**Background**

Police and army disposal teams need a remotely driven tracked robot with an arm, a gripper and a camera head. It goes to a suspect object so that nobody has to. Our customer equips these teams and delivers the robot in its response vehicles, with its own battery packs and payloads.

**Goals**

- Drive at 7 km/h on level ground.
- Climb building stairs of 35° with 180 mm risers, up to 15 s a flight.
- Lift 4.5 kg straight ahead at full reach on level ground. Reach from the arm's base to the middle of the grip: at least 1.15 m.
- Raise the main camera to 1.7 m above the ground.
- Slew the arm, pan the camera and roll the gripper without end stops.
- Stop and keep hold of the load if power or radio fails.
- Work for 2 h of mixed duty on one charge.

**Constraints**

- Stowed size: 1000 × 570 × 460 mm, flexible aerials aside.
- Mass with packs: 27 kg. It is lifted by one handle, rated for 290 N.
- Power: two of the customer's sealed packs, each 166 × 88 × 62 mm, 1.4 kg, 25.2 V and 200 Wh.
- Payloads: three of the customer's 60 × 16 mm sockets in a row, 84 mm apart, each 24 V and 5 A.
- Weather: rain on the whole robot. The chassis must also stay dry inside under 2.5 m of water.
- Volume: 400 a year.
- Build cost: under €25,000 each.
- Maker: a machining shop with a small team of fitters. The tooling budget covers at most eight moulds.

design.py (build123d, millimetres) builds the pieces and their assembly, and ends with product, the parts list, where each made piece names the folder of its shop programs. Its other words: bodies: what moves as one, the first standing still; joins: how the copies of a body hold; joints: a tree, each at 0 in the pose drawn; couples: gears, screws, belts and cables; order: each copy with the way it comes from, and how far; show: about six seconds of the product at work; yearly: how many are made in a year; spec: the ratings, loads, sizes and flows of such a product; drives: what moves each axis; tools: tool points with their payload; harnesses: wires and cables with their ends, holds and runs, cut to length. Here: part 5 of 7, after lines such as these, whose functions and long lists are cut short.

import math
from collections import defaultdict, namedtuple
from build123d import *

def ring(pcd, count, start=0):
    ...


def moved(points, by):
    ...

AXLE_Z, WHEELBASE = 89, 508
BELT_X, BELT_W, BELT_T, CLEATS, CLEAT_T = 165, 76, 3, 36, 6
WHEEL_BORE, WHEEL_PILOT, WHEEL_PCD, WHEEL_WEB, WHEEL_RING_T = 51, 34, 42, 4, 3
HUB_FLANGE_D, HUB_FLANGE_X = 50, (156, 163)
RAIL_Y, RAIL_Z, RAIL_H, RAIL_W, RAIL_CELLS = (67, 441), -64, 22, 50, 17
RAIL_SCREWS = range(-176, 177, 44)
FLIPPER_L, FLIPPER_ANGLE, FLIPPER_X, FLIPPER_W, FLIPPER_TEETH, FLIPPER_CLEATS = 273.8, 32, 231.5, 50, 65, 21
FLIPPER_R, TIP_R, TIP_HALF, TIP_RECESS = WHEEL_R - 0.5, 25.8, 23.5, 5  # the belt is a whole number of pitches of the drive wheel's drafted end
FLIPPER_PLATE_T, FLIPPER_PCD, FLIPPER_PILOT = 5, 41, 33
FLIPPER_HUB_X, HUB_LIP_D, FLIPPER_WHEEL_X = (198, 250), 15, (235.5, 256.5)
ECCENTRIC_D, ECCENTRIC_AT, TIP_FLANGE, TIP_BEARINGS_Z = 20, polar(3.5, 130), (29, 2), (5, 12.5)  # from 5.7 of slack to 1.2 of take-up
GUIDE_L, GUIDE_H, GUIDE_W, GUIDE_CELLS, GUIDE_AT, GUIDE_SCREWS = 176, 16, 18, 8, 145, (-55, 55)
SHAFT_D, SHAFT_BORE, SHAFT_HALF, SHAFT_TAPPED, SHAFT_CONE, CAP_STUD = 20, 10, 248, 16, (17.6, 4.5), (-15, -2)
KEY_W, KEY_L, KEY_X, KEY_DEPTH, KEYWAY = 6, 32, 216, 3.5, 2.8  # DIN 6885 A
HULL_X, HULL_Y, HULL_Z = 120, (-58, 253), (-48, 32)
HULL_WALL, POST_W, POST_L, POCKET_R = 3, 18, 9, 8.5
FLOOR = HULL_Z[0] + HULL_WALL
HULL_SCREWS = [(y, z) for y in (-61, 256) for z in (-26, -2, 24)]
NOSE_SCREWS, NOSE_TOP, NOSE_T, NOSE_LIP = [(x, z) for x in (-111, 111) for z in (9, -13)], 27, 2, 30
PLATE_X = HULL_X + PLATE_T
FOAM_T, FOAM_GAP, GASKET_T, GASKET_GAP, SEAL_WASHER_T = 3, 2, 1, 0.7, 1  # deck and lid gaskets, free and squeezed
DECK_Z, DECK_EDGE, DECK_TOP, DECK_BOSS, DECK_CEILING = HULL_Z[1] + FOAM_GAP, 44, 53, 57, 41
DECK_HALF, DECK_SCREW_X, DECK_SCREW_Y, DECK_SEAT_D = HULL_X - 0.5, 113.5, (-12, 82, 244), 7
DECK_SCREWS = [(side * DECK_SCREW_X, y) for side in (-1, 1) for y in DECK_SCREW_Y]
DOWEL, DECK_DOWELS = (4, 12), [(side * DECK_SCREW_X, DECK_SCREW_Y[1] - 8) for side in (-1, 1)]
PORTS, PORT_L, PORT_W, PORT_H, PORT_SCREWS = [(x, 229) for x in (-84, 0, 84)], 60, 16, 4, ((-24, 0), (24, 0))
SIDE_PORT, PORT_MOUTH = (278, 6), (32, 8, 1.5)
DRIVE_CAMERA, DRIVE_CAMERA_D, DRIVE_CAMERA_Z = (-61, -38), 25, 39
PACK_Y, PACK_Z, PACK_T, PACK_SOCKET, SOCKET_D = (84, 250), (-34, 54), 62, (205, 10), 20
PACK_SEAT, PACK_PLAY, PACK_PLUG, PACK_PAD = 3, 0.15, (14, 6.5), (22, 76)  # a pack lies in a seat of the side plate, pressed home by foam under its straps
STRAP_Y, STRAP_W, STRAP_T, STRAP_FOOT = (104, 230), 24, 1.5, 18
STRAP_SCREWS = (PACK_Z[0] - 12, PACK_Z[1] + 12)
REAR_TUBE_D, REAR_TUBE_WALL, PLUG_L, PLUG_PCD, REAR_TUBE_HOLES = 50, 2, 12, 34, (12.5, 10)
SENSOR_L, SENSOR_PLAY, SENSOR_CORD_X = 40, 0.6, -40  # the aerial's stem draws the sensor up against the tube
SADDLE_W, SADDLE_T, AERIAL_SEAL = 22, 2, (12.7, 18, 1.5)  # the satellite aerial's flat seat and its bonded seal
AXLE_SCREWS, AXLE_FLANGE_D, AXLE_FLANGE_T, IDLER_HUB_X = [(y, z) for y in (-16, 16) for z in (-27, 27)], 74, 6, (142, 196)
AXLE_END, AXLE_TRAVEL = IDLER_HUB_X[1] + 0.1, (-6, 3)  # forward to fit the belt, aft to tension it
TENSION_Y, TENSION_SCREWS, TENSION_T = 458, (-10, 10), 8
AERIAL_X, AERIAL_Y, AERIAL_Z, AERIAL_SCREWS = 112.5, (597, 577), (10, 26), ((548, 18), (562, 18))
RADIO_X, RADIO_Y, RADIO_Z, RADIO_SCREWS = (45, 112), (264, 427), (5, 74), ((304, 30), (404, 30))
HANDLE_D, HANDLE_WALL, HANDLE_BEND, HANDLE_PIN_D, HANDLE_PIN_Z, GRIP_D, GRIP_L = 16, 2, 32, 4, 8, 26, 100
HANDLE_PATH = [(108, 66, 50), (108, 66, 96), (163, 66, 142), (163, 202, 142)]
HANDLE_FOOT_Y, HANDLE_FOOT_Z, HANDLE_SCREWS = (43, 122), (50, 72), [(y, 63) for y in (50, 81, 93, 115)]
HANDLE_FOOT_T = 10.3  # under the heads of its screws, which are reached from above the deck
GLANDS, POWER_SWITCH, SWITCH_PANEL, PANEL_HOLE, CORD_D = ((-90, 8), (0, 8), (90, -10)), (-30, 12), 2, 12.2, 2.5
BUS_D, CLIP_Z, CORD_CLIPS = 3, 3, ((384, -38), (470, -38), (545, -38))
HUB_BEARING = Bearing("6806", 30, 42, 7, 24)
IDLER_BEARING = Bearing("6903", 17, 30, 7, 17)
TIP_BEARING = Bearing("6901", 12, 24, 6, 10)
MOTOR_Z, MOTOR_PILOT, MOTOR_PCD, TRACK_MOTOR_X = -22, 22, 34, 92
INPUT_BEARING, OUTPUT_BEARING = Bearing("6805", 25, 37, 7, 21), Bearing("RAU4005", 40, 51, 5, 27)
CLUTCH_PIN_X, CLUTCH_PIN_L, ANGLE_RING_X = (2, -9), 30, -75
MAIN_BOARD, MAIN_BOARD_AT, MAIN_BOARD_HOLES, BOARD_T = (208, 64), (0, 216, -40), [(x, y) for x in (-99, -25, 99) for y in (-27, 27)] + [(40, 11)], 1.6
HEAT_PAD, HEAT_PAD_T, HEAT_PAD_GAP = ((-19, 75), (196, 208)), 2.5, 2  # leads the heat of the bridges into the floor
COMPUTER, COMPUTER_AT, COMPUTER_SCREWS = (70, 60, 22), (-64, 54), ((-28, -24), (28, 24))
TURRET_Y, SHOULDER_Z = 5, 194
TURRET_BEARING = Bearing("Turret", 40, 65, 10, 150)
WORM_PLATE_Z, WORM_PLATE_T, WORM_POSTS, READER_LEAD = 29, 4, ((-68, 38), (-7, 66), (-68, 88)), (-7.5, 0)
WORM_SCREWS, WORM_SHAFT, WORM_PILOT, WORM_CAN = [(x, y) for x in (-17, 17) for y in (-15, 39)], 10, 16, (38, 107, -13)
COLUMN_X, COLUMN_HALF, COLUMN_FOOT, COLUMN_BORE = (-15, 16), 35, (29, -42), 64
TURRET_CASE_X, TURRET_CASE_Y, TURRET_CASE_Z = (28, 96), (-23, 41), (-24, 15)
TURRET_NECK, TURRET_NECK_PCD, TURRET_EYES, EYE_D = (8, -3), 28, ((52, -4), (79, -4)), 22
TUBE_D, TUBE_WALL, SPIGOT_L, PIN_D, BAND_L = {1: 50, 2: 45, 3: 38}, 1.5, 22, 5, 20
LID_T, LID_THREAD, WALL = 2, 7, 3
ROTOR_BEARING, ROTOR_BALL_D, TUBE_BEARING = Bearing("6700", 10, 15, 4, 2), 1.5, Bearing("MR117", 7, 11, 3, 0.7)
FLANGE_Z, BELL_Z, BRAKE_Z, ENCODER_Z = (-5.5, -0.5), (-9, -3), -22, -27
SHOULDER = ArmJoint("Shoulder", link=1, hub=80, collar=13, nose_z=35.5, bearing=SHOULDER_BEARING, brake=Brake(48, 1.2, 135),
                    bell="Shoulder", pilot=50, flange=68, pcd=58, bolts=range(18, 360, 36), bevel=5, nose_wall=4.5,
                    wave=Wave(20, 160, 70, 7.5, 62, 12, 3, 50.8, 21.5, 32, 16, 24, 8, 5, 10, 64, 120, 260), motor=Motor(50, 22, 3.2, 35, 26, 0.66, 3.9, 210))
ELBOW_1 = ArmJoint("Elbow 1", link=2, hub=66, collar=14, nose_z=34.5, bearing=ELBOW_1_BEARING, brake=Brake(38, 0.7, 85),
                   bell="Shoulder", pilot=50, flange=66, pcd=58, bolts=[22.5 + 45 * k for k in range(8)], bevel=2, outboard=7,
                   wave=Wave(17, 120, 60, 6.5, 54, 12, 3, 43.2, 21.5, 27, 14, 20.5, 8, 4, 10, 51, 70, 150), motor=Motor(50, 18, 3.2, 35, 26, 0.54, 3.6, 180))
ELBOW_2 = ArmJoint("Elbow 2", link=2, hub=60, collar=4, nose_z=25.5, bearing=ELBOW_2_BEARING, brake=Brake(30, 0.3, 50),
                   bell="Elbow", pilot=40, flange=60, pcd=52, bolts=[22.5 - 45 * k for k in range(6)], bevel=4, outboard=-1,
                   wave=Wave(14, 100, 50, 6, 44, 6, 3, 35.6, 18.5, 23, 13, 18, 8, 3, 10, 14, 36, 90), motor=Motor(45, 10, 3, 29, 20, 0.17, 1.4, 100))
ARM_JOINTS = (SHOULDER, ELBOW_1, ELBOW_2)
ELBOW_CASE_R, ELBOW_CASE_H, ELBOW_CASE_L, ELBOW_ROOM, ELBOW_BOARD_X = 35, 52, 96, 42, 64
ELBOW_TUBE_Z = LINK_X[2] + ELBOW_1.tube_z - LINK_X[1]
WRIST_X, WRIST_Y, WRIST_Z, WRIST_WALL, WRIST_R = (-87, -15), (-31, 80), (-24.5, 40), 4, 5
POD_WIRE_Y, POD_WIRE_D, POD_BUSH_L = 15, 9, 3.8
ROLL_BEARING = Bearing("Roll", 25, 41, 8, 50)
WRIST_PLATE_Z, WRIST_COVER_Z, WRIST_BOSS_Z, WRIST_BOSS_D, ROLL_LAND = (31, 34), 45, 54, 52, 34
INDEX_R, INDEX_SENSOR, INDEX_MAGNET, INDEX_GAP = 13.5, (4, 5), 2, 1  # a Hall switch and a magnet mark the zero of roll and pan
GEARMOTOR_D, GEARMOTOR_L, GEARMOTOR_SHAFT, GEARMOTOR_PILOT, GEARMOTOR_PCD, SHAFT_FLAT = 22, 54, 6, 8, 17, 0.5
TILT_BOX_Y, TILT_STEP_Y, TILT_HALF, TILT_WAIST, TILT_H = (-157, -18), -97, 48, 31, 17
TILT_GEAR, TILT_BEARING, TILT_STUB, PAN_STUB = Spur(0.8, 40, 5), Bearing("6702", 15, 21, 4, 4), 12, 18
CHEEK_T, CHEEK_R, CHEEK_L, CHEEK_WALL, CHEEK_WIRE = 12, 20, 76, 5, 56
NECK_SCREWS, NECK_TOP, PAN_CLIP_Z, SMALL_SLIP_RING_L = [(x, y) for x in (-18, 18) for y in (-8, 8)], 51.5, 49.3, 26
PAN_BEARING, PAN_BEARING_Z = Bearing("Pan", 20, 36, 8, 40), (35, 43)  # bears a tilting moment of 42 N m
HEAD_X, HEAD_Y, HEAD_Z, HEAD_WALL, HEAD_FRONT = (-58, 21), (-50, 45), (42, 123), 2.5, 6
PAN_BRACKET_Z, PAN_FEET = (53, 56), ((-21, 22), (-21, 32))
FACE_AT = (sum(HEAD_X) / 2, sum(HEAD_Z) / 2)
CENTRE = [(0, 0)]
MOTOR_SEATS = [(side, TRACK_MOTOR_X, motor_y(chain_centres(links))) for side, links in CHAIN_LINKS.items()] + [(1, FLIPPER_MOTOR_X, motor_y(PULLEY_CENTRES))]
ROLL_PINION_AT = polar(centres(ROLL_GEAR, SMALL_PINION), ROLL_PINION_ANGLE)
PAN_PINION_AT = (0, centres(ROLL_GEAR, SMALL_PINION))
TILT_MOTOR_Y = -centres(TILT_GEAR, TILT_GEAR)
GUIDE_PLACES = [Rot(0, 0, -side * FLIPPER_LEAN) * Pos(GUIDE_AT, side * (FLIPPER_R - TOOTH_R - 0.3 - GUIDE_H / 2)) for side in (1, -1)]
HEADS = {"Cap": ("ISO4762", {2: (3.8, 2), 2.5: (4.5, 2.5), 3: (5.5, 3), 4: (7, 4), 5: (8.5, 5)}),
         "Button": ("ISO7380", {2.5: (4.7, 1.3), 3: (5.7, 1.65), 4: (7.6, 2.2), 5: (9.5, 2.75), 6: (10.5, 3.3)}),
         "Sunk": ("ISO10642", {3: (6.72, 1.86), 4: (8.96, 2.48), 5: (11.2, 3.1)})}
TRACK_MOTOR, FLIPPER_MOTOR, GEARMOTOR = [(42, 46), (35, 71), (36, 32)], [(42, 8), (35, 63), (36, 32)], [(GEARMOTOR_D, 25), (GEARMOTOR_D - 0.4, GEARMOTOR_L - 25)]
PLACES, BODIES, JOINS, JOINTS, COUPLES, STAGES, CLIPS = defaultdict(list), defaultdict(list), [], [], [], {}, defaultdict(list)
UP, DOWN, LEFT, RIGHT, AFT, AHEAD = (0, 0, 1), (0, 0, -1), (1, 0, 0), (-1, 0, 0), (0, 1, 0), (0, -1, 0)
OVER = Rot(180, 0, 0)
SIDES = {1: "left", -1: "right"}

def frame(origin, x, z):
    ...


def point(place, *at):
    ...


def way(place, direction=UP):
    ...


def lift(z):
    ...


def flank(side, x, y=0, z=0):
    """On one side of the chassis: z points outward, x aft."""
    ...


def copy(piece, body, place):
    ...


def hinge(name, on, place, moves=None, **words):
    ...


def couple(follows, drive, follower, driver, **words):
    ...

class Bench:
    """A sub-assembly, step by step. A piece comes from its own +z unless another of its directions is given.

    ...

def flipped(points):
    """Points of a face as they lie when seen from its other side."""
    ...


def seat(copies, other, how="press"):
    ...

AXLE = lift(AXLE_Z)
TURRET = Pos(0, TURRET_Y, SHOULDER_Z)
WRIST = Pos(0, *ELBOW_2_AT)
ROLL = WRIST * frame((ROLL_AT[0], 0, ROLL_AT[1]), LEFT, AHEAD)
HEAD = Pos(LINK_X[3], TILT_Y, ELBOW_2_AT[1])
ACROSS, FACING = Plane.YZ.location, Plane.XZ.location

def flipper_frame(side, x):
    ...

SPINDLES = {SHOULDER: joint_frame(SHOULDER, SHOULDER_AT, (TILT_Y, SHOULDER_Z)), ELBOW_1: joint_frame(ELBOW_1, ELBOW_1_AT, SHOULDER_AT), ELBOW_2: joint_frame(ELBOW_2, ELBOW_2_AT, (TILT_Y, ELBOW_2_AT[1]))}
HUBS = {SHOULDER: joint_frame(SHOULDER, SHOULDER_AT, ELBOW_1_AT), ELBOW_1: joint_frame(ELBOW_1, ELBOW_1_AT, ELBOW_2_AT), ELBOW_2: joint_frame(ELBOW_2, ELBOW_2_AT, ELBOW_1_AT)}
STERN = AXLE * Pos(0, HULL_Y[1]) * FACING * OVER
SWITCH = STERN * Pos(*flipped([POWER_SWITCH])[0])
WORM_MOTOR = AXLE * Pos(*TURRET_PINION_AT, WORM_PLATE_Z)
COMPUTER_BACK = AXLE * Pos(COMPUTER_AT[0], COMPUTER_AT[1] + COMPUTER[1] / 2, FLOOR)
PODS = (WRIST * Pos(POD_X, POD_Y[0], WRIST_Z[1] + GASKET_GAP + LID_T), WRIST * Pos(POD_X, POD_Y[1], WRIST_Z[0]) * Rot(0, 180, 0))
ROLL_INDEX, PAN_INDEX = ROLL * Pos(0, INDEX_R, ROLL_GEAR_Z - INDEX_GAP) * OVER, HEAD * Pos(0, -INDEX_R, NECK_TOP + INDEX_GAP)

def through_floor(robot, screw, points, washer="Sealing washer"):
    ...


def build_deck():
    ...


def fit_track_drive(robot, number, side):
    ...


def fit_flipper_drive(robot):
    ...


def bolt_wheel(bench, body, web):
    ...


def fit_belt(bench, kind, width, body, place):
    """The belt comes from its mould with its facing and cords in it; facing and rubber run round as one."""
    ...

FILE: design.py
def fit_track(robot, side):
    name, face = SIDES[side], flank(side, PLATE_X)
    pack = flank(side, PLATE_X - PACK_SEAT, sum(PACK_Y) / 2, sum(PACK_Z) / 2)
    robot.put("Battery pack", "chassis", pack)
    for which, y in zip(("front", "rear"), STRAP_Y):
        strap, foot = Bench(f"{name} {which} strap"), flank(side, PLATE_X, y, sum(PACK_Z) / 2)
        band = strap.put("Pack strap", "chassis", foot)
        strap.put("Pack pad", "chassis", foot * lift(PACK_T - PACK_SEAT + FOAM_GAP - FOAM_T), DOWN, glue=band)
        robot.take(strap, (side, 0, 0))
        robot.screws("Button screw M4x6", "chassis", face * lift(STRAP_T), [(y, side * z) for z in STRAP_SCREWS])
    port = flank(side, PLATE_X, *SIDE_PORT) * Rot(0, 0, 90)
    robot.put("Side port cover", "chassis", port)
    robot.screws("Sunk screw M3x10", "chassis", port * lift(PORT_H), PORT_SCREWS)
    rail = flank(side, PLATE_X, sum(RAIL_Y) / 2, RAIL_Z)
    robot.put("Belt rail", "chassis", rail)
    robot.screws("Button screw M4x8", "chassis", rail * lift(WALL), [(y, 0) for y in RAIL_SCREWS], 60)
    aft, block = flank(side, PLATE_X, WHEELBASE), flank(side, PLATE_X, TENSION_Y)
    robot.put("Stub axle", "chassis", aft)
    for y, z in AXLE_SCREWS:
        robot.put("Cap screw M5x12", "chassis", flank(side, HULL_X, WHEELBASE + y, z) * OVER, path=[[-side * 50, 0, 0], [0, 0, math.copysign(6, z)], [0, 160, 0]])
    robot.put("Tension block", "chassis", block)
    robot.screws("Cap screw M4x14", "chassis", block * lift(TENSION_T), [(0, z) for z in TENSION_SCREWS])
    robot.screws("Cap screw M4x25", "chassis", aft * frame((-AXLE_FLANGE_D / 2 - 25, 0, TENSION_T / 2), UP, RIGHT))
    idler, body = Bench(f"{name} idler"), f"{name} idler"
    hub = idler.put("Idler hub", body, flank(side, HUB_FLANGE_X[1], WHEELBASE))
    for x, comes in ((IDLER_HUB_X[0], DOWN), (IDLER_HUB_X[1] - IDLER_BEARING.width, UP)):
        idler.bearing(IDLER_BEARING, flank(side, x, WHEELBASE), (body, hub), ("chassis",), comes, how="glue")
    follower = idler.put("Idler wheel", body, flank(side, BELT_X, WHEELBASE))
    bolt_wheel(idler, body, flank(side, BELT_X + WHEEL_WEB / 2, WHEELBASE))
    robot.take(idler, (side, 0, 0))
    robot.put("Washer M6", "chassis", flank(side, AXLE_END, WHEELBASE))
    robot.screws("Button screw M6x12", "chassis", flank(side, AXLE_END + 1.6, WHEELBASE))
    wheel = robot.put("Drive wheel", f"{name} track", flank(side, BELT_X))
    bolt_wheel(robot, f"{name} track", flank(side, BELT_X + WHEEL_WEB / 2))
    layers = fit_belt(robot, "Main", BELT_W, "chassis", flank(side, BELT_X))
    hinge(body, "chassis", flank(1, side * BELT_X, WHEELBASE))
    for layer in layers:
        couple(body, f"{name} track", follower, wheel, belt=layer)
    return wheel


def fit_flipper(robot, side, wheel):
    name, middle, half = SIDES[side], flipper_frame(side, FLIPPER_X), FLIPPER_PLATE_T / 2
    flipper, outer = Bench(f"{name} flipper"), Bench(f"{name} flipper wheel")
    plate = flipper.put("Flipper plate", "flippers", middle * lift(-half))
    hub = flipper.put("Flipper hub", "flippers", middle * lift(-half), DOWN)
    flipper.screws("Cap screw M4x10", "flippers", middle * lift(-half - 5) * OVER, ring(FLIPPER_PCD, 6, 30))
    bolts = [(x, 0) for x in GUIDE_SCREWS]
    for place in GUIDE_PLACES:
        for turn in (Pos(), OVER):
            flipper.put("Flipper guide", "flippers", middle * place * turn * lift(half))
        flipper.screws("Cap screw M3x14", "flippers", middle * place * lift(half + LID_T), bolts, 40)
        flipper.screws("Lock nut M3", "flippers", middle * place * OVER * lift(half + LID_T), bolts, 30)
    tip, body = middle * Pos(FLIPPER_L, 0), f"{name} tip"
    axle = flipper.put("Tip axle", "flippers", tip, DOWN)
    flipper.put("Tip collar", "flippers", tip)
    for which, end in (("inner", tip * OVER), ("outer", tip)):
        roller_set, (first, second) = Bench(f"{name} {which} roller"), TIP_BEARINGS_Z
        roller = roller_set.put("Tip roller", body, end)
        roller_set.bearing(TIP_BEARING, end * lift(first), (body, roller), ("flippers", axle), DOWN)
        roller_set.put("Tip spacer", "flippers", end * lift(first + TIP_BEARING.width))
        roller_set.bearing(TIP_BEARING, end * lift(second), (body, roller), ("flippers", axle))
        flipper.take(roller_set, way(end))
        flipper.put("Tip washer", "flippers", end * lift(TIP_HALF - TIP_RECESS))
        flipper.screws("Button screw M6x12", "flippers", end * lift(TIP_HALF - TIP_RECESS + 1.6))
    layers = fit_belt(flipper, "Flipper", FLIPPER_W, "flippers", flipper_frame(1, side * FLIPPER_X))  # it goes on slack; the two wheels slide in beside its rib
    seat_at = flipper_frame(side, FLIPPER_HUB_X[1] - HUB_BEARING.width)
    free = outer.put("Flipper wheel", outer.name, flank(side, FLIPPER_HUB_X[1] - HUB_BEARING.width))
    outer.bearing(HUB_BEARING, seat_at, (outer.name, free), ("flippers", hub))
    outer.put("Wheel circlip", outer.name, seat_at * lift(HUB_BEARING.width))
    flipper.take(outer, (side, 0, 0))
    robot.put("Parallel key", "flippers", flipper_frame(side, KEY_X) * frame((SHAFT_D / 2 - KEY_DEPTH, 0, 0), UP, LEFT), glue="Cross shaft-1", path=[way(middle, (8, 0, 0)), [side * 60, 0, 0]])
    robot.take(flipper, (side, 0, 0))
    robot.put("Flipper cap", "flippers", flipper_frame(side, FLIPPER_HUB_X[1]))
    hinge(body, "flippers", flipper_frame(1, side * FLIPPER_X) * Pos(FLIPPER_L, 0))
    hinge(outer.name, "flippers", flipper_frame(1, side * FLIPPER_HUB_X[1]))
    couple(body, f"{name} track", roller, wheel, belt=layers[0])
    for layer in layers:
        couple(outer.name, f"{name} track", free, wheel, belt=layer)


def build_robot():
    robot, rear = Bench("robot"), Bench("rear tube")
    hull = robot.put("Hull", "chassis", AXLE)
    for side in SIDES:
        robot.put("Pack socket", "chassis", flank(side, HULL_X, *PACK_SOCKET))
        robot.put("Pack socket nut", "chassis", flank(side, HULL_X - HULL_WALL, *PACK_SOCKET) * OVER, travel=30)
    tube = rear.put("Rear tube", "chassis", flank(1, 0, WHEELBASE))
    rear.put("Attitude sensor", "chassis", flank(1, 0, WHEELBASE, SENSOR_PLAY / 2), travel=200)
    rear.put("Cord grommet", "chassis", AXLE * Pos(SENSOR_CORD_X, WHEELBASE - REAR_TUBE_D / 2 + 3) * FACING, glue=tube)
    rear.put("Aerial saddle", "chassis", flank(1, 0, WHEELBASE), AFT, glue=tube)
    rear.put("Aerial seal", "chassis", AXLE * Pos(0, WHEELBASE, REAR_TUBE_D / 2 + SADDLE_T))
    rear.put("Satellite aerial", "chassis", AXLE * Pos(0, WHEELBASE, REAR_TUBE_D / 2))
    for side in SIDES:
        rear.put("Tube plug", "chassis", flank(side, HULL_X - PLUG_L, WHEELBASE), glue=tube)
    for side, name in SIDES.items():
        face = flank(side, PLATE_X)
        plate = robot.put(f"{name.title()} side plate", "chassis", flank(side, HULL_X))
        robot.screws("Sunk screw M4x16", "chassis", face, [(y, side * z) for y, z in HULL_SCREWS])
        for at in CORD_CLIPS:
            robot.clip("Cord clip", "chassis", flank(side, HULL_X, *at) * OVER, plate)
        if side > 0:
            robot.take(rear)
        robot.screws("Sunk screw M4x16", "chassis", face * Pos(WHEELBASE, 0), ring(PLUG_PCD, 4))
    for number, side in enumerate(SIDES):
        fit_track_drive(robot, number, side)
    fit_flipper_drive(robot)
    robot.put("Heat pad", "chassis", AXLE * lift(MAIN_BOARD_AT[2] - HEAT_PAD_GAP), glue=hull)
    robot.put("Main board", "chassis", AXLE * Pos(*MAIN_BOARD_AT))
    robot.screws("Cap screw M3x6", "chassis", AXLE * Pos(*MAIN_BOARD_AT) * lift(BOARD_T), MAIN_BOARD_HOLES, 80)
    robot.screws("Cable gland", "chassis", STERN, flipped(GLANDS), 30)
    robot.screws("Gland nut", "chassis", STERN * lift(-HULL_WALL) * OVER, GLANDS, 30)
    robot.unit([("Power switch", "chassis", SWITCH), ("Power switch button", "power button", SWITCH)], travel=40)
    robot.put("Power switch nut", "chassis", SWITCH * lift(SWITCH_PANEL - HULL_WALL), DOWN, 40)
    JOINTS.append({"name": "power button", "type": "slide", "on": "chassis", "moves": "power button", "at": point(SWITCH), "axis": AHEAD, "range": [0, 1.5]})
    robot.put("Computer", "chassis", AXLE * Pos(*COMPUTER_AT, FLOOR))
    through_floor(robot, "Button screw M4x10", moved(COMPUTER_SCREWS, COMPUTER_AT))
    for side in SIDES:
        robot.put("Aerial bracket", "chassis", flank(side, HULL_X, WHEELBASE, sum(AERIAL_Z) / 2), DOWN, 40)
        robot.screws("Cap screw M4x20", "chassis", flank(side, 2 * AERIAL_X - HULL_X, 0, sum(AERIAL_Z) / 2) * OVER, [(y, 0) for y, _ in AERIAL_SCREWS])
        robot.put("Short whip", "chassis", AXLE * Pos(side * AERIAL_X, AERIAL_Y[0], AERIAL_Z[1]))
    robot.put("Long whip", "chassis", AXLE * Pos(AERIAL_X, AERIAL_Y[1], AERIAL_Z[1]))
    robot.wire("hull")
    robot.put("Deck gasket", "chassis", AXLE * lift(HULL_Z[1]), glue=hull)
    seat(robot.screws("Dowel", "chassis", AXLE * lift(DECK_Z - 7.5), DECK_DOWELS, 20), hull)
    robot.take(build_deck(), travel=90)
    robot.screws("Sealing washer", "chassis", AXLE * lift(DECK_EDGE), DECK_SCREWS, 10)
    for side in SIDES:  # the arm is slewed aside for the key
        screws = [copy("Button screw M4x18", "chassis", AXLE * Pos(side * DECK_SCREW_X, y, DECK_EDGE + SEAL_WASHER_T)) for y in DECK_SCREW_Y]
        robot.step(screws, UP, 0, path=[[0, 0, 50], [side * 80, 0, 0]])
    nose = AXLE * Pos(0, HULL_Y[0] - POST_L)
    robot.put("Nose panel", "chassis", nose, AHEAD)
    robot.screws("Button screw M4x10", "chassis", nose * FACING * lift(NOSE_T), NOSE_SCREWS)
    robot.put("Radio payload", "chassis", AXLE * Pos(sum(RADIO_X) / 2, RADIO_Y[0], RADIO_Z[0]))
    robot.screws("Sunk screw M4x16", "chassis", flank(1, PLATE_X), RADIO_SCREWS)
    robot.wire("radio")
    for side in SIDES:
        fit_flipper(robot, side, fit_track(robot, side))
    handle, root = Bench("handle"), AXLE * Pos(*HANDLE_PATH[0])
    foot = handle.put("Handle foot", "chassis", root)
    bar = handle.put("Handle", "chassis", root, glue=foot)
    handle.put("Handle pin", "chassis", root * lift(HANDLE_PIN_Z) * ACROSS * lift(HANDLE_PATH[0][0] - HULL_X + 0.1), press=foot)
    handle.put("Handle grip", "chassis", AXLE * Pos(*HANDLE_PATH[-1]) * FACING, DOWN, glue=bar)
    robot.take(handle)
    for at in HANDLE_SCREWS:
        robot.put("Cap screw M5x16", "chassis", flank(1, HULL_X - HANDLE_FOOT_T, *at) * OVER, path=[[-40, 0, 0], [0, 20, 0], [0, 0, 400]])
    return robot.steps


ORDER = build_robot()

# Sockets of the boards: series, place on the board, nets from pin 1 on

BUS = ["+24V", "+24V", "GND", "GND", "CANH", "CANL", "VIDEO", "GND"]
ANGLE, INDEX = ["+5V", "GND", "ANGLE"], ["+5V", "GND", "INDEX"]
HALLS = ["GND", "HALL1", "HALL2", "HALL3", "+5V", "NTC", "GND"]


def motor_nets(name):
    return [f"{name}_P", f"{name}_N", "+5V", "GND", f"{name}_A", f"{name}_B"]


def feedback_nets(name):
    return [*motor_nets(name)[2:], "BRAKES", f"{name}_BRAKE", *([f"{name}_NTC"] if name != "FLIP" else [])]


def camera_nets(number):
    return ["+5V", "GND", f"CAM{number}", "LAMP"]


JOINT_SOCKETS = {"J1": ("PHD", (-4.5, -14.5), BUS), "J2": ("PHD", (-16.5, -14.5), BUS),
                 "J3": ("PHD", (-15.5, 14.5), ["U", "V", "W", *HALLS]),
                 "J4": ("PH", (-4.5, 14.5), ["+24V", "BRAKE"]), "J5": ("GH", (3.5, 14.5), ANGLE)}
BRIDGE_X = {"TURRET": -8, "FLIP": 16, "LEFT": 40, "RIGHT": 64}
SOCKETS = {
    "Main board": {"J1": ("XT60", (85, -25), ["GND", "PACK1"]), "J2": ("XT60", (-85, -25), ["GND", "PACK2"]),
                   **{f"J{3 + k}": (series, (BRIDGE_X[name], -25), motor_nets(name)[:2]) for k, (name, series) in enumerate((("LEFT", "XT60"), ("RIGHT", "XT60"), ("FLIP", "XT30")))},
                   "J6": ("Micro-Fit", (BRIDGE_X["TURRET"], -25.5), motor_nets("TURRET")), "J7": ("GH", (-71, -26), ANGLE),
                   "J8": ("PHD", (-36, -26), ["ARM", "ARM", *BUS[2:]]), "J9": ("PHD", (-59, -26), ["AUX", "AUX", *BUS[2:], "CAM1", "GND"]),
                   "J10": ("GH", (-47, -26), ["+5V", "GND", "CAM1", "GND"]), "J11": ("GH", (-12, 25), ["+5V", "GND", "CANH", "CANL", "GND"]),
                   **{f"J{12 + k}": ("Micro-Fit", (x, 25.5), [f"PORT{k + 1}", "GND", "CANH", "CANL"]) for k, x in enumerate((63, 32.5, -53))}, "J15": ("PH", (-38, 22), ["POWER", "GND"]),
                   **{f"J{16 + k}": ("PH", (x, 11), feedback_nets(name)) for k, (name, x) in enumerate((("LEFT", 27), ("RIGHT", 68), ("FLIP", 8)))},
                   "J19": ("GH", (-27, -16), [*ANGLE[:2], "TURRET_ANGLE"])},
    "Joint board": JOINT_SOCKETS | {"J3": ("Nano-Fit", (-12, 13), [*HALLS, "U", "V", "W"]), "J4": ("PH", (0, 14.5), ["+24V", "BRAKE"]), "J5": ("GH", (9, 14.5), ANGLE),
                                    "J6": ("GH", (7, -14.5), camera_nets(1)), "J7": ("GH", (17, -14.5), ["+5V", "LAMP"])},
    "Wrist board": JOINT_SOCKETS | {"J1": ("PHD", (-6.25, -14.5), BUS), "J2": ("PHD", (-17.5, -14.5), BUS), "J6": ("GH", (18, 14.5), camera_nets(1)), "J7": ("GH", (18, 7.5), camera_nets(2)),
                                    "J8": ("GH", (13.5, -14.5), [*motor_nets("M1"), "+24V", "M1_BRAKE", *INDEX]), "J9": ("GH", (16.5, -7.5), motor_nets("M2"))},
    "Head board": {"J1": ("PHD", (-10, -14), BUS), "J8": ("GH", (12, -14), motor_nets("M1")), "J9": ("GH", (12, 14), [*motor_nets("M2"), *INDEX]),
                   "J6": ("GH", (-6, 14), ["+5V", "GND", "CAM1", "ZOOM", "+5V", "LAMP", None])},  # the empty seventh way keeps this plug and the tilt motor's from being swapped
}

# Supply and wiring
#   +24V   two packs, 18 to 29.4 V, each by XT60 and AWG12 through a 20 A fuse and two pairs of transistors on the main board: the power switch at J15 closes one,
#          the supervisor the other. It starts on the fuller pack and runs both side by side once they are within 0.3 V; they also take the braking current.
#          It reads each bridge's current and holds the sum to 20 A a pack: 16 A with the tracks at their rating, 27 A on stairs of 35 degrees, 40 A at their peak
#   ARM    +24V through a 5 A fuse and the turret slip ring, then from board to board with CAN and video;
#   AUX    +24V through a 3 A fuse to the computer alone
#   PORTn  +24V through a 5 A fuse of its own to each payload port; the ports also have CAN, and Ethernet from the computer for video and commands
#   BRAKES +24V through a 1 A fuse to the brakes of tracks and flippers
#   +5V    2 A from a converter on each board, for encoders, Hall sensors, cameras and lamps; +3V3 from it for the controllers
#          Hall sensors and the encoders of tracks, flippers, roll, tilt and pan have open collectors, which the controllers pull up to 3.3 V
#   Track motors, 7 A, 19 A peak                    main board, two IFX007T (40 V, 55 A) each, J3 and J4; brakes, encoders and thermistors J16 and J17
#   Flipper motor, 3.7 A, 15 A peak                 main board, two IFX007T, J5; brake and encoder J18; shaft encoder J7
#   Turret motor, 2.5 A, 4.5 A at the slip torque   main board, two IFX007T, J6; turret encoder J19
#   Shoulder and elbow 1, 3.9 and 3.6 A, 7 A peak   joint boards, DRV8316 (8 A) on a gap pad, J3 (Nano-Fit); brakes J4; joint encoders J5
#   Elbow 2, 1.4 A, 3 A peak                        wrist board, DRV8316, J3; brake J4; joint encoder J5
#   Roll and grip motors, 0.5 A                     wrist board, DRV8871, J8 (with the roll's brake and index switch) and J9
#   Tilt and pan motors, 0.5 A                      head board, DRV8871, J8 and J9 (with the pan's index switch), pan through the neck's slip ring
#   Cameras and lamps                               J6 and J7 of the nearest board, which switches one onto the video pair; drive camera J10
#   Flippers, turret, shoulder and elbows know their angles at power-up; roll and pan home on their index, tilt and fingers at low current on their end stops.
#   The power switch cuts every drive, and the brakes close. The stop button is the operator's, by radio; a watchdog does the same when the link drops.

HARNESSES = []
FREE_LENGTHS = {  # from hold to hold
    "Left pack": [48], "Left track": [95, 44], "Left track feedback": [65, 140], "Right pack": [48], "Right track": [110], "Right track feedback": [115],
    "Flipper motor": [65, 100], "Flipper feedback": [55, 135], "Flipper encoder": [145, 55], "Power switch": [55], "Computer": [95, 60],
    "Right aerial": [115, 120, 145, 90, 80, 90], "Left aerial": [135, 180, 140, 90, 80, 90], "Attitude sensor": [80, 240, 36], "Radio aerial": [70, 120],
    "Arm supply": [55, 260], "Turret encoder": [50, 260], "Turret motor": [205], "Drive camera": [110, 260], "Payload port 1": [250], "Ethernet 1": [75, 240],
    "Payload port 2": [205], "Ethernet 2": [125, 240], "Payload port 3": [250], "Ethernet 3": [195, 240], "Turret slip ring": [105], "Shoulder motor": [80],
    "Shoulder brake": [95], "Shoulder encoder": [100], "Turret camera": [31], "Turret lamp": [23], "Link 1 bus": [175, 485], "Elbow 1 motor": [50],
    "Elbow 1 brake": [65], "Elbow 1 encoder": [95], "Link 2 bus": [50, 180, 600, 155, 50], "Elbow 2 motor": [43], "Elbow 2 brake": [36], "Elbow 2 encoder": [50],
    "Grip motor": [60], "Roll motor": [45, 27, 85], "Upper gripper camera": [60], "Lower gripper camera": [115], "Link 3 bus": [440], "Tilt motor": [75],
    "Neck": [100, 80, 31, 55], "Head": [55, 55, 31, 60, 75],
}
COLOURS = {"+24V": "red", "ARM": "red", "AUX": "red", "PORT1": "red", "PORT2": "red", "PORT3": "red", "PACK1": "red", "PACK2": "red", "+5V": "orange", "GND": "black", "CANH": "yellow", "CANL": "green"}
SPARE_COLOURS = ["brown", "blue", "white", "grey", "violet", "pink"]
SIGNAL, FINE, PAIR = (28, 0.05), (30, 0.05), (28, 0.05, "flex", "twisted pair")
# The bus is fine-stranded; CAN, and video with its own return, are twisted pairs. It is clipped with each joint at mid-travel, so it twists half the range each way.
BUS_WIRES, SMALL_MOTOR_WIRES, FEEDBACK_WIRES = [(24, 2, "flex")] * 4 + [PAIR] * 4, [(28, 0.5)] * 2 + [FINE] * 4, [SIGNAL] * 4 + [(26, 0.2)] * 2 + [SIGNAL]

HEAD_WIRES = {"pan": SMALL_MOTOR_WIRES, "index": [FINE] * 3, "camera": [(28, 0.5)] * 2 + [FINE] * 2, "lamp": [(28, 0.4)] * 2}
ETHERNET = ["TX_P", "TX_N", "RX_P", "RX_N"]
BOARD_COPIES = {"main": "Main board-1", "shoulder": "Joint board-2", "elbow": "Joint board-1", "wrist": "Wrist board-1", "head": "Head board-1"}


def outlet(on, place, at, out, by="lead"):
    return {"on": on, "by": by, "at": point(place, *at), "out": way(place, out), "row": way(place, UP if out[0] else LEFT)}


def stuck(on, place, at, along):
    return {"by": "tape", "on": on, "at": point(place, *at), "along": way(place, along)}


def on_motor(number, x, d, along=AFT):
    """Taped to the top of a track motor."""
    side, _, y = MOTOR_SEATS[number - 1]
    case = TRACK_MOTOR[side * x < TRACK_MOTOR_X - TRACK_MOTOR[0][1]][0]
    return stuck(f"Track motor-{number}", AXLE, (x, y, MOTOR_Z + (case + d) / 2 + 0.2), along)


def gland(number):
    x, z = GLANDS[number - 1]
    return {"by": f"Cable gland-{number}", "at": point(AXLE, x, HULL_Y[1] + 5, z), "along": AFT}


def led(place, *points):
    return [point(place, *at) for at in points]


def nets_of(board, ref):
    return SOCKETS[BOARD_COPIES[board][:-2]][ref][2]


def plug(board, ref, **words):
    return {"board": BOARD_COPIES[board], "ref": ref, **words}


def wires(nets, sizes, a="a", b="b", first=0):
    """sizes: (AWG, amps, further words) from pin 1 on; first: the pins of end a that other wires take."""
    return [[net, f"{a}.{first + pin}", f"{b}.{pin}", " ".join([f"AWG{gauge}", "PTFE" if gauge > 18 else "silicone", *kind, COLOURS.get(net, SPARE_COLOURS[pin % 6])]), amps]
            for pin, (net, (gauge, amps, *kind)) in enumerate(zip(nets, sizes), 1)]


def fanned(nets, groups):
    """The pins of end a, dealt out in turn to several ends."""
    laid = []
    for end, sizes in groups.items():
        laid += wires(nets[len(laid):], sizes, b=end, first=len(laid))
    return laid


def harness(name, stage, ends, runs, holds=(), covers=(), **contents):
    """Each run lists the names of its ends, the points that it is led by and its holds. covers: what is on the wires from a hold to the next."""
    holds, lengths, laid = dict(holds), iter(FREE_LENGTHS.get(name, ())), []
    for start, *rest in runs:
        points = []
        for item in rest:
            if isinstance(item, list):
                points.append(item)
                continue
            if isinstance(item, dict):
                holds[key := f"h{len(holds) + 1}"] = item
                item = key
            via = [start, next(lengths, 0), *points, item]
            laid.append({"via": via, "cover": covers[start]} if start in covers else via)
            start, points = item, []
    HARNESSES.append({"name": name, "after": STAGES[stage], "ends": ends, "holds": holds, "runs": laid, **contents})


def lead(name, stage, start, via, board, ref, sizes, covers=(), **words):
    harness(name, stage, {"a": start, "b": plug(board, ref, **words)}, [["a", *via, "b"]], covers=covers, wires=wires(nets_of(board, ref), sizes))


def coax(name, stage, start, via, whip, at):
    foot = outlet(whip, AXLE, (*at, AERIAL_Z[0]), DOWN)
    harness(name, stage, {"a": start | {"fitted_in_place": True}, "b": foot}, [["a", *via, "b"]], cables=[{"kind": "coax RG316", "d": CORD_D, "from": "a", "to": "b"}])


def wire_hull():
    power = ([*led(AXLE, (-6, 118, 18), (16, 132, 14)), on_motor(2, 36, 6.2), *led(AXLE, (38, 182, 10))], led(AXLE, (20, 164, 20), (54, 184, 16)))
    feedback = ([*led(AXLE, (-68, 120, -14), (-64, 140, 0)), on_motor(2, -62, 2.4), *led(AXLE, (-44, 180, 4), (10, 214, 2))], led(AXLE, (78, 166, -14), (76, 212, -2)))
    for k, (side, name) in enumerate(SIDES.items()):
        socket = outlet(f"Pack socket-{k + 1}", AXLE, (side * (HULL_X - 12), *PACK_SOCKET), (-side, 0, 0), "solder")
        lead(f"{name.title()} pack", "hull", socket, led(AXLE, (side * 88, 201, 8)), "main", f"J{1 + k}", [(12, 20)] * 2)
        motor, place = f"Track motor-{k + 1}", AXLE * Pos(side * TRACK_MOTOR_X, MOTOR_SEATS[k][2], MOTOR_Z)
        lead(f"{name.title()} track", "hull", outlet(motor, place, (-side * 104, 0, TRACK_MOTOR[1][0] / 2), UP), power[k], "main", f"J{3 + k}", [(14, 13)] * 2, keyed="label")
        end = outlet(motor, place, (-side * sum(length for _, length in TRACK_MOTOR), 0, 0), (-side, 0, 0))
        lead(f"{name.title()} track feedback", "hull", end, feedback[k], "main", f"J{16 + k}", FEEDBACK_WIRES, keyed="label")
    top = AXLE * Pos(0, MOTOR_SEATS[2][2], MOTOR_Z + FLIPPER_MOTOR[1][0] / 2)
    lead("Flipper motor", "hull", outlet("Flipper motor-1", top, (16, 0, 0), UP), [*led(AXLE, (18, 82, 13)), on_motor(1, 24, 4.9), *led(AXLE, (24, 160, 2), (18, 186, 0))], "main", "J5", [(16, 3.7)] * 2)
    lead("Flipper feedback", "hull", outlet("Flipper motor-1", top, (-4, 0, 0.5), UP), [*led(AXLE, (-2, 80, 7)), on_motor(1, 2, 2.4), *led(AXLE, (3, 180, 0), (6, 218, -10))],
         "main", "J18", FEEDBACK_WIRES, keyed="label")
    lead("Flipper encoder", "hull", outlet("Flipper encoder-1", AXLE, (ANGLE_RING_X, 24, 0), AFT),
         [*led(AXLE, (-78, 90, 3)), on_motor(2, -78, 1.6), *led(AXLE, (-72, 186, -8))], "main", "J7", [SIGNAL] * 3, keyed="label")
    lead("Power switch", "hull", outlet("Power switch-1", SWITCH, (0, 0, -23), DOWN, "solder"), led(AXLE, (-34, 222, -2)), "main", "J15", [SIGNAL] * 2)
    lead("Computer", "hull", outlet("Computer-1", COMPUTER_BACK, (-20, 0, 6), AFT, "JST PHD 2x5"),
         [*led(AXLE, (-84, 104, -28), (-80, 114, -12), (-74, 134, -4)), on_motor(2, -70, 3.3), *led(AXLE, (-61, 186, -6))], "main", "J9", [(24, 0.3)] * 4 + [PAIR] * 6)
    for side, number, start, inside in (
            (-1, 1, outlet("Computer-1", COMPUTER_BACK, (-31, -16, COMPUTER[2]), UP, "SMA"), [*led(AXLE, (-102, 96, 16)), on_motor(2, -87, CORD_D), *led(AXLE, (-70, 200, 16), (-88, 232, 9))]),
            (1, 3, outlet("Computer-1", COMPUTER_BACK, (COMPUTER[0] / 2, -44, 11), LEFT, "SMA"),
             [*led(AXLE, (6, 42, -22), (22, 50, 4), (34, 84, 4)), on_motor(1, 38, CORD_D), *led(AXLE, (58, 150, 8), (76, 180, 22), (76, 216, 10), (88, 232, -8))])):
        x, z = GLANDS[number - 1]
        along = CLIPS[f"{SIDES[side].title()} side plate-1"]
        coax(f"{SIDES[side].title()} aerial", "hull", start, [*inside, gland(number), *led(AXLE, (x + side * 8, 310, z - 10)), *along, *led(AXLE, (side * 114, 590, -22))],
             f"Short whip-{1 + (side < 0)}", (side * AERIAL_X, AERIAL_Y[0]))
    ends = {"a": plug("main", "J11", fitted_in_place=True), "b": outlet("Attitude sensor-1", AXLE, (-SENSOR_L / 2, WHEELBASE, 0), RIGHT)}
    cores = [[net, str(pin), str(pin), COLOURS[net], 0.1] for pin, net in enumerate(nets_of("main", "J11")[:4], 1)]
    grommet = {"by": "Cord grommet-1", "at": point(AXLE, SENSOR_CORD_X, WHEELBASE - REAR_TUBE_D / 2 + 1, 0), "along": AFT}
    harness("Attitude sensor", "hull", ends, [["a", *led(AXLE, (-12, 228, -10), (-4, 226, 6)), gland(2), grommet, "b"]],
            cables=[{"kind": "4x0.08 cable", "d": CORD_D, "from": "a", "to": "b", "cores": cores}])
    coax("Radio aerial", "radio", outlet("Radio payload-1", AXLE, (88, RADIO_Y[1], 28), AFT, "SMA"),
         [stuck("Rear tube-1", AXLE, (88, WHEELBASE, REAR_TUBE_D / 2 + 1.4), AFT), *led(AXLE, (86, 545, 8), (96, 562, -16))], "Long whip-1", (AERIAL_X, AERIAL_Y[1]))


def wire_deck():
    """These have the slack to be plugged with the deck held 120 above the hull; the outer ports' leads cross over, and so lie flat when it is shut."""
    under = AXLE * Pos(0, TURRET_Y, WORM_PLATE_Z)
    lead("Arm supply", "deck", outlet("Turret slip ring stator-1", under, (0, 0, 0), DOWN),
         [*led(AXLE, (0, 16, 18)), stuck("Worm plate-1", under, (0, 41, -1.7), AFT), *led(AXLE, (6, 66, 22), (30, 130, 30), (-20, 180, 28))],
         "main", "J8", BUS_WIRES, {"h1": "braid"}, fitted_in_place=True)
    lead("Turret encoder", "deck", outlet("Turret encoder-1", under, (*READER_LEAD, WORM_PLATE_T), DOWN),
         [*led(AXLE, (-8, 14, 22)), stuck("Worm plate-1", under, (-8, 41, -1), AFT), *led(AXLE, (-2, 66, 20), (4, 130, 30), (-18, 194, 22))],
         "main", "J19", [SIGNAL] * 3, {"a": "sleeve", "h1": "sleeve"}, fitted_in_place=True, keyed="label")
    lead("Turret motor", "deck", outlet("Turret motor-1", WORM_MOTOR, (0, *WORM_CAN[1:]), AFT),
         led(AXLE, (-42, 184, 14), (-56, 208, 0), (-40, 224, -14), (-14, 218, -6), (-8, 200, 4)), "main", "J6", [(20, 2.5)] * 2 + [SIGNAL] * 4, {"a": "braid"})
    lead("Drive camera", "deck", outlet("Drive camera-1", AXLE, (*DRIVE_CAMERA, DRIVE_CAMERA_Z - 7), DOWN),
         [*led(AXLE, (-64, -26, 25)), stuck("Deck-1", AXLE, (-78, 60, 44.5), AFT), *led(AXLE, (-68, 140, 38), (-76, 196, 26), (-66, 218, 4), (-48, 200, -6))], "main", "J10", [PAIR] * 4, {"h1": "sleeve"})
    port_ways = ([(-70, 224, 14), (-45, 208, 22), (0, 204, 26), (44, 214, 18), (62, 238, 2)], [(12, 228, 12), (40, 222, 22), (72, 224, 22), (80, 226, 4), (50, 226, -4), (34, 238, -4)],
                 [(88, 231, 14), (60, 240, 24), (24, 238, 18), (-14, 216, -2), (-48, 222, -2), (-53, 238, -6)])
    for k, ((x, y), via) in enumerate(zip(PORTS, port_ways)):
        port = f"Payload port-{k + 1}"
        lead(f"Payload port {k + 1}", "deck", outlet(port, AXLE, (x + 8, y, DECK_Z), DOWN), led(AXLE, *via), "main", f"J{12 + k}", [(20, 5, "flex")] * 2 + [PAIR] * 2, {"a": "braid"}, keyed="label")
        lane = -88 + 8 * k
        ends = {"a": outlet(port, AXLE, (x - 8, y, DECK_Z), DOWN), "b": outlet("Computer-1", COMPUTER_BACK, (10 * k - 28, 0, 16), AFT, "JST GH 4") | {"keyed": "label"}}
        run = ["a", *led(AXLE, (x - 6 - 5 * k, y - 10, 26), (lane + 4 * k, 200, 34)), stuck("Deck-1", AXLE, (lane, 172, 44.5), AHEAD), *led(AXLE, (lane - 4, 100, 34), (lane - 8, 66, 14), (lane - 4, 84, -8), (lane - 4, 104, -16)), "b"]
        harness(f"Ethernet {k + 1}", "deck", ends, [run], covers={"a": "twisted", "h1": "twisted"}, wires=wires(ETHERNET, [PAIR] * 4))


def through(j):
    """From the fixed side along the joint's axis, under its cover and down the hub's neck into the link."""
    hub, top = HUBS[j], j.rim_z
    return [*led(hub, (0, 0, ENCODER_Z), (0, 0, 20), (0, 0, top - 6), (7, 0, top + 4.2)), *CLIPS[f"{j.name} tube disc-1"],
            *led(hub, (j.wire_x, 0, j.top_z - 3), (j.wire_x + 3, 0, j.way_z + 8), (j.neck + SPIGOT_L / 2, 7, j.way_z + 3), (j.neck + 60, 3, j.tube_z))]


def wire_joint(j, stage, board, ways):
    starts = (outlet(f"{j.name} stator-1", SPINDLES[j], (*j.lead, BELL_Z[0]), DOWN),
              outlet(f"{j.name} brake-1", SPINDLES[j] * Rot(0, 0, -35), (j.brake.outside / 2, 0, BRAKE_Z + 3), LEFT),
              outlet(f"Joint encoder-{ARM_JOINTS.index(j) + 1}", SPINDLES[j] * Rot(0, 0, -70), (15, 0, ENCODER_Z + 2.5), LEFT))
    phase, sensor = (20, 26) if j.motor.amps > 3 else (22, 28)
    sizes = ([(sensor, 0.05) if net in HALLS else (phase, j.motor.amps) for net in nets_of(board, "J3")], [(26, 0.2)] * 2, [FINE] * 3)
    for k, what in enumerate(("motor", "brake", "encoder")):
        lead(f"{j.name} {what}", stage, starts[k], ways[k], board, f"J{3 + k}", sizes[k], fitted_in_place=what == "motor")


def wire_arm():
    def neck(y, z):
        return (COLUMN_X[1] + 2, y, z), (TURRET_CASE_X[0] + 5, y, z)

    lead("Turret slip ring", "turret", outlet("Turret slip ring-1", TURRET, (0, 0, COLUMN_FOOT[1] - 2.2), UP), led(TURRET, (3, 0, -26), (11, 3, -14), *neck(6, -8), (46, 8, 3), (55, 4, 4)),
         "shoulder", "J1", BUS_WIRES, fitted_in_place=True)
    wire_joint(SHOULDER, "shoulder", "shoulder", (led(TURRET, (5, 21, -1), *neck(13, -5), (40, 22, 3)), led(TURRET, (5, 23, 15), *neck(12, 1), (48, 24, 6)),
                                                  led(TURRET, (10, 8, 19), (13, 8, 8), *neck(8, 3), (56, 22, 7))))
    for k, (name, sizes) in enumerate((("Turret camera", [SIGNAL] * 3), ("Turret lamp", [(28, 0.15)] * 2))):
        x, z = TURRET_EYES[k]
        lead(name, "shoulder", outlet(f"{name}-1", TURRET, (x, TURRET_CASE_Y[0] + 11, z + 6), AFT), led(TURRET, (64 + 15 * k, -3, 3)), "shoulder", f"J{6 + k}", sizes)
    elbow = SPINDLES[ELBOW_1]
    lead("Link 1 bus", "shoulder", plug("shoulder", "J2", fitted_in_place=True),
         [*led(TURRET, (40, 2.5, 2), *neck(3, -1)[::-1]), *through(SHOULDER), *led(elbow, (ELBOW_CASE_L + SPIGOT_L / 2, 7, ELBOW_TUBE_Z - 5), (70, 13, -19))], "elbow", "J1", BUS_WIRES, {"h1": "ties"})
    wire_joint(ELBOW_1, "arm", "elbow", (led(elbow, (26, -2, -21), (42, -12, -19)), led(elbow, (30, -17, -26), (54, -16, -18)), led(elbow, (14, -21, -29), (58, -14, -26))))
    lead("Link 2 bus", "arm", plug("elbow", "J2"), [*led(elbow, (58, 16, -16), (58, 18, -31)), *CLIPS["Elbow case-1"], *led(elbow, (12, 4, -39)), *through(ELBOW_1), *through(ELBOW_2)[::-1],
                                                    *led(WRIST, (-57, 7, -5)), *CLIPS["Gripper housing-1"], *led(WRIST, (-55, 56, -10), (-57, 65, 1))], "wrist", "J1", BUS_WIRES, {"h2": "ties"}, fitted_in_place=True)
    wire_joint(ELBOW_2, "arm", "wrist", (led(WRIST, (-68, 20, -5), (-62, 30, -9)), led(WRIST, (-67, 24, 13), (-64, 33, 7)), led(WRIST, (-66, 12, 24), (-63, 31, 16))))
    tails = ROLL * lift(WRIST_PLATE_Z[0] - GEARMOTOR_L)
    lead("Grip motor", "arm", outlet("Grip motor-1", tails, (0, 0, 0), DOWN), led(WRIST, (-52, 50, 21)), "wrist", "J9", SMALL_MOTOR_WIRES)
    ends = {"a": plug("wrist", "J8", fitted_in_place=True), "motor": outlet("Roll motor-1", ROLL * Pos(*ROLL_PINION_AT) * Rot(0, 0, 90), (GEARMOTOR_D / 2 - 0.2, 0, -30), LEFT), "index": outlet("Index switch-2", ROLL_INDEX, (0, 0, INDEX_SENSOR[1]), UP)}
    harness("Roll motor", "arm", ends, [["a", "y"], ["y", "motor"], ["y", *led(WRIST, (-38, 20, 24), (-44, -12, 24)), "index"]], {"y": {"at": point(WRIST, -38, 48, 14), "along": AHEAD}},
            wires=fanned(nets_of("wrist", "J8"), {"motor": SMALL_MOTOR_WIRES + [(30, 0.15)] * 2, "index": [FINE] * 3}))
    for k, (name, via) in enumerate((("Upper", [(-54, 48, 30)]), ("Lower", [(-51, 2, -14), (-48, 30, -6), (-54, 42, 16)]))):
        lead(f"{name} gripper camera", "arm", outlet(f"Gripper camera-{k + 1}", PODS[k], (0, 9.5, 9), AFT), [*led(PODS[k], (0, POD_WIRE_Y + 1, 4), (0, POD_WIRE_Y, -4)), *led(WRIST, *via)],
             "wrist", f"J{6 + k}", [(30, 0.2)] * 4, keyed="label", fitted_in_place=True)
    lead("Link 3 bus", "link 3", plug("wrist", "J2"), [*led(WRIST, (-62, 72, -7), (-64, WRIST_Y[1] + SPIGOT_L / 2, -6)), *led(HEAD, (0, TILT_BOX_Y[0] - SPIGOT_L / 2, -6), (-9, -138, -9))],
         "head", "J1", BUS_WIRES, {"a": "ties"}, fitted_in_place=True)


def wire_head():
    lead("Tilt motor", "link 3", outlet("Gear motor-2", HEAD, (-8, TILT_MOTOR_Y - GEARMOTOR_D / 2 + 0.2, 0), AHEAD), led(HEAD, (-12, -70, 4), (-17, -96, -8)), "head", "J8", SMALL_MOTOR_WIRES)
    ways, sizes = [*nets_of("head", "J9"), *nets_of("head", "J6")], HEAD_WIRES  # the slip ring's ways, the same on both its sides
    ends = {"a": outlet("Pan slip ring-1", HEAD, (0, 0, NECK_TOP - SMALL_SLIP_RING_L), DOWN), "pan": plug("head", "J9", fitted_in_place=True), "camera": plug("head", "J6", fitted_in_place=True)}
    trunk = ["a", *led(HEAD, (0, 0, 10), (-10, 0, -1), (-29, 0, 0), (-40, -10, 0)), *CLIPS["Tilt cheek-2"], *led(HEAD, (-31, -CHEEK_WIRE, 0), (-8, -63, -7)), "y"]
    harness("Neck", "link 3", ends, [trunk, ["y", "pan"], ["y", *led(HEAD, (6, -110, -10)), "camera"]], {"y": {"at": point(HEAD, 5, -82, -9), "along": AHEAD}},
            wires=fanned(ways, {"pan": sizes["pan"] + sizes["index"], "camera": sizes["camera"] + sizes["lamp"]}))
    ends = {"a": outlet("Pan slip ring rotor-1", HEAD, (0, 0, PAN_BRACKET_Z[1]), UP), "index": outlet("Index switch-1", PAN_INDEX, (0, 0, INDEX_SENSOR[1]), UP),
            "pan": outlet("Gear motor-1", HEAD, (0.2 - GEARMOTOR_D / 2, PAN_PINION_AT[1], PAN_BRACKET_Z[1] + 46), RIGHT, "JST SH 6") | {"fitted_in_place": True},
            "camera": outlet("Zoom camera-1", HEAD, (HEAD_X[1] - HEAD_WALL - 41, -2, 100), RIGHT, "JST SH 4") | {"fitted_in_place": True},
            "lamp": outlet("Lamp array-1", HEAD, (FACE_AT[0] - 18, HEAD_Y[0] + 3, FACE_AT[1]), AFT, "solder")}
    runs = [["a", *led(HEAD, (-10, 0, 63), (-32, 0, 64)), "y"], ["y", *led(HEAD, (-34, 18, 98)), "pan"], ["y", "camera"], ["y", *led(HEAD, (-42, -14, 94)), "lamp"],
            ["y", *led(HEAD, (-36, -7, 88), (-30, -13, 68), (-8, -INDEX_R, 64)), "index"]]
    harness("Head", "head", ends, runs, {"y": {"at": point(HEAD, -40, 0, 78), "along": UP}}, wires=fanned(ways, sizes))


wire_hull()
wire_deck()
wire_arm()
wire_head()

# Pieces

TAN, BLACK, SILVER = "#b9aeac paint", "#1d1f22 paint", "aluminium"
STRONG, PLAIN, SHEET, STEEL, TOUGH = "aluminium 7075-T6", "aluminium 6061-T6", "aluminium 5052-H32", "steel C45", "alloy steel 42CrMo4"
LIDS = ["Turret lid", "Elbow lid", "Gripper lid", "Gripper hatch", "Tilt lid", "Cheek lid"]
JOINT_NAMES = [j.name for j in ARM_JOINTS]
MADE = [
    (STRONG, TAN, ["Hull", "Left side plate", "Right side plate", "Turret spindle", "Turret column", *(f"{n} {p}" for n in JOINT_NAMES for p in ("spindle", "hub", "seal ring"))]),
    (PLAIN, TAN, ["Deck", "Rear tube", "Aerial saddle", "Aerial bracket", "Handle foot", "Turret neck", "Turret case", "Elbow case", "Gripper housing", "Camera pod", "Tilt box", "Tilt cheek", "Tilt barrel", "Neck post",
                  "Head case", "Head side cover", *(f"{n} cover" for n in JOINT_NAMES)]),
    (PLAIN, "#d2cfd3 paint", [f"Link {link} tube" for link in TUBE_D]),
    (SHEET, TAN, ["Pack strap", "Tilt plate", *LIDS]),
    (SHEET, BLACK, ["Nose panel", "Turret bezel"]),
    (PLAIN, BLACK, ["Window frame", "Head hood", "Wrist plate", "Wrist cover"]),
    (STRONG, BLACK, ["Roll spindle", "Palm", "Palm lid"]),
    (STRONG, "#45484d paint", ["Flipper plate"]),
    (STRONG, "#a9a5a5 paint", ["Finger root", "Finger blade"]),
    ("structural steel S355", BLACK, ["Handle"]),
    (STRONG, SILVER, ["Drive hub", "Stub axle", "Clutch drum", "Flipper cap", "Flipper hub", "Tip axle", "Tip collar", "Bearing retainer", "Gear housing", "Output retainer", "Pan retainer", "Wheel ring"]),
    (PLAIN, SILVER, ["Tube plug", "Bearing holder", "Idler hub", "Tension block", "Motor bracket", "Track motor bracket", "Gear bulkhead", "Worm plate", "Shoulder end bell", "Elbow end bell", "Pan bracket"]),
    (STEEL, "blackened steel", ["Input sleeve", "Clutch plate", "Pressure plate", "Turret hub", *(f"{n} rotor shaft" for n in JOINT_NAMES)]),
    (TOUGH, "blackened steel", ["Clutch hub", "Spring cap", "Turret gear", "Turret pinion", "Roll gear", "Small pinion", "Tilt gear", "Tilt pinion", "Pan gear", "Rack", "Finger pinion", "Finger pin"]),  # 30 HRC as sold; the motors' pinions are hardened
    (TOUGH, "nickel", ["Cross shaft"]),
    (STRONG, SILVER, [f"{n} {p}" for n in JOINT_NAMES for p in ("clamp ring", "tube disc")]),
    ("brass C260", "brass", [f"{n} cable tube" for n in JOINT_NAMES]),
    ("rubber NR", "#77787d rubber", ["Main belt", "Flipper belt"]),
    ("foam", "black rubber", ["Deck gasket", "Pack pad", "Hood gasket", *(f"{lid} gasket" for lid in LIDS)]),  # closed-cell EPDM, about 0.05 MPa as squeezed
    ("PA6-GF30", "#2c2f33 plastic", ["Flipper wheel"]),
    ("PA6", "#2c2f33 plastic", ["Drive wheel", "Idler wheel", "Belt rail"]),
    ("PA6", "#a4a6b0 plastic", ["Flipper guide"]),
    ("acetal (POM)", "black plastic", ["Tip roller"]),
    ("FR4", "green plastic", ["Main board", "Joint board", "Wrist board", "Head board"]),
]
PIECES = {name: {"folder": name.lower().replace(" ", "_"), "material": material, "finish": finish} for material, finish, names in MADE for name in names}


def threads(points, d, z0, z1, pitch=None, male=False, plane=Plane.XY):
    pitch = pitch or {3: 0.5, 4: 0.7, 5: 0.8, 8: 1.25, 12: 1.75}[d]
    return [{"male": male, "d": d, "pitch": pitch, "from": point(plane.location, *at, z0), "to": point(plane.location, *at, z1)} for at in points]


def buy(description, material, finish, grams, **words):
    """grams: the pieces of one bought unit, each with its mass; further words go to the first."""
    for k, (name, mass) in enumerate(grams.items()):
        PIECES[name] = {"bought": description, "material": material, "finish": finish, "grams": mass, **(words if k == 0 else {})}


def buy_wave(name, w):
    buy(f"strain wave reducer, high-torque cup component set {w.size}, {w.ratio} to 1, {w.average} N m on average, {w.peak} N m peak, cup bore {w.bore}, rigid wave generator with bore {w.shaft}", "alloy steel", "bright steel",
        {f"{name} circular spline": 0.5 * w.grams, f"{name} flexspline": 0.2 * w.grams, f"{name} wave generator": 0.3 * w.grams})
    buy(f"diamond friction shim 0.1 mm for strain wave size {w.size}", "steel", "nickel", {f"{name} friction shim": round(w.size ** 2 / 1000, 1)})


# Cap screws are class 12.9, the others 10.9; all have a locking patch, which also seals the holes that are tapped through.
PIECES |= {name: {"bought": f"{HEADS[name.split()[0]][0]} {name.split()[2]}", "finish": "zinc steel"} for name in PLACES if " screw M" in name}
PIECES["Lock nut M3"] = {"bought": "ISO10511 M3", "finish": "zinc steel"}
PIECES["Washer M4"] = {"bought": "ISO7089 M4", "finish": "zinc steel"}
PIECES["Flipper cap"]["threads"] = threads(CENTRE, 12, *CAP_STUD[::-1], male=True)
PIECES["Cross shaft"]["threads"] = [t for side in SIDES for t in threads(CENTRE, 12, side * SHAFT_HALF, side * (SHAFT_HALF - SHAFT_TAPPED))]
for b in (HUB_BEARING, IDLER_BEARING, TIP_BEARING, INPUT_BEARING, ROTOR_BEARING, TUBE_BEARING, *(j.bearing for j in ARM_JOINTS), TILT_BEARING, PAN_BEARING, TURRET_BEARING, ROLL_BEARING):
    kind = {TURRET_BEARING: "crossed roller bearing, split outer ring,", ROLL_BEARING: "crossed roller bearing, split inner ring,", PAN_BEARING: "sealed crossed roller bearing, split outer ring,"}.get(
        b, f"thin crossed roller bearing {b.name}, preloaded," if b.name.startswith("RAU") else f"sealed thin section ball bearing {b.name}-2RS")
    buy(f"{kind} {b.bore} x {b.outside} x {b.width}", "bearing steel", "ground steel", {f"Bearing {b.name} outer": 0.6 * b.grams, f"Bearing {b.name} inner": 0.4 * b.grams})
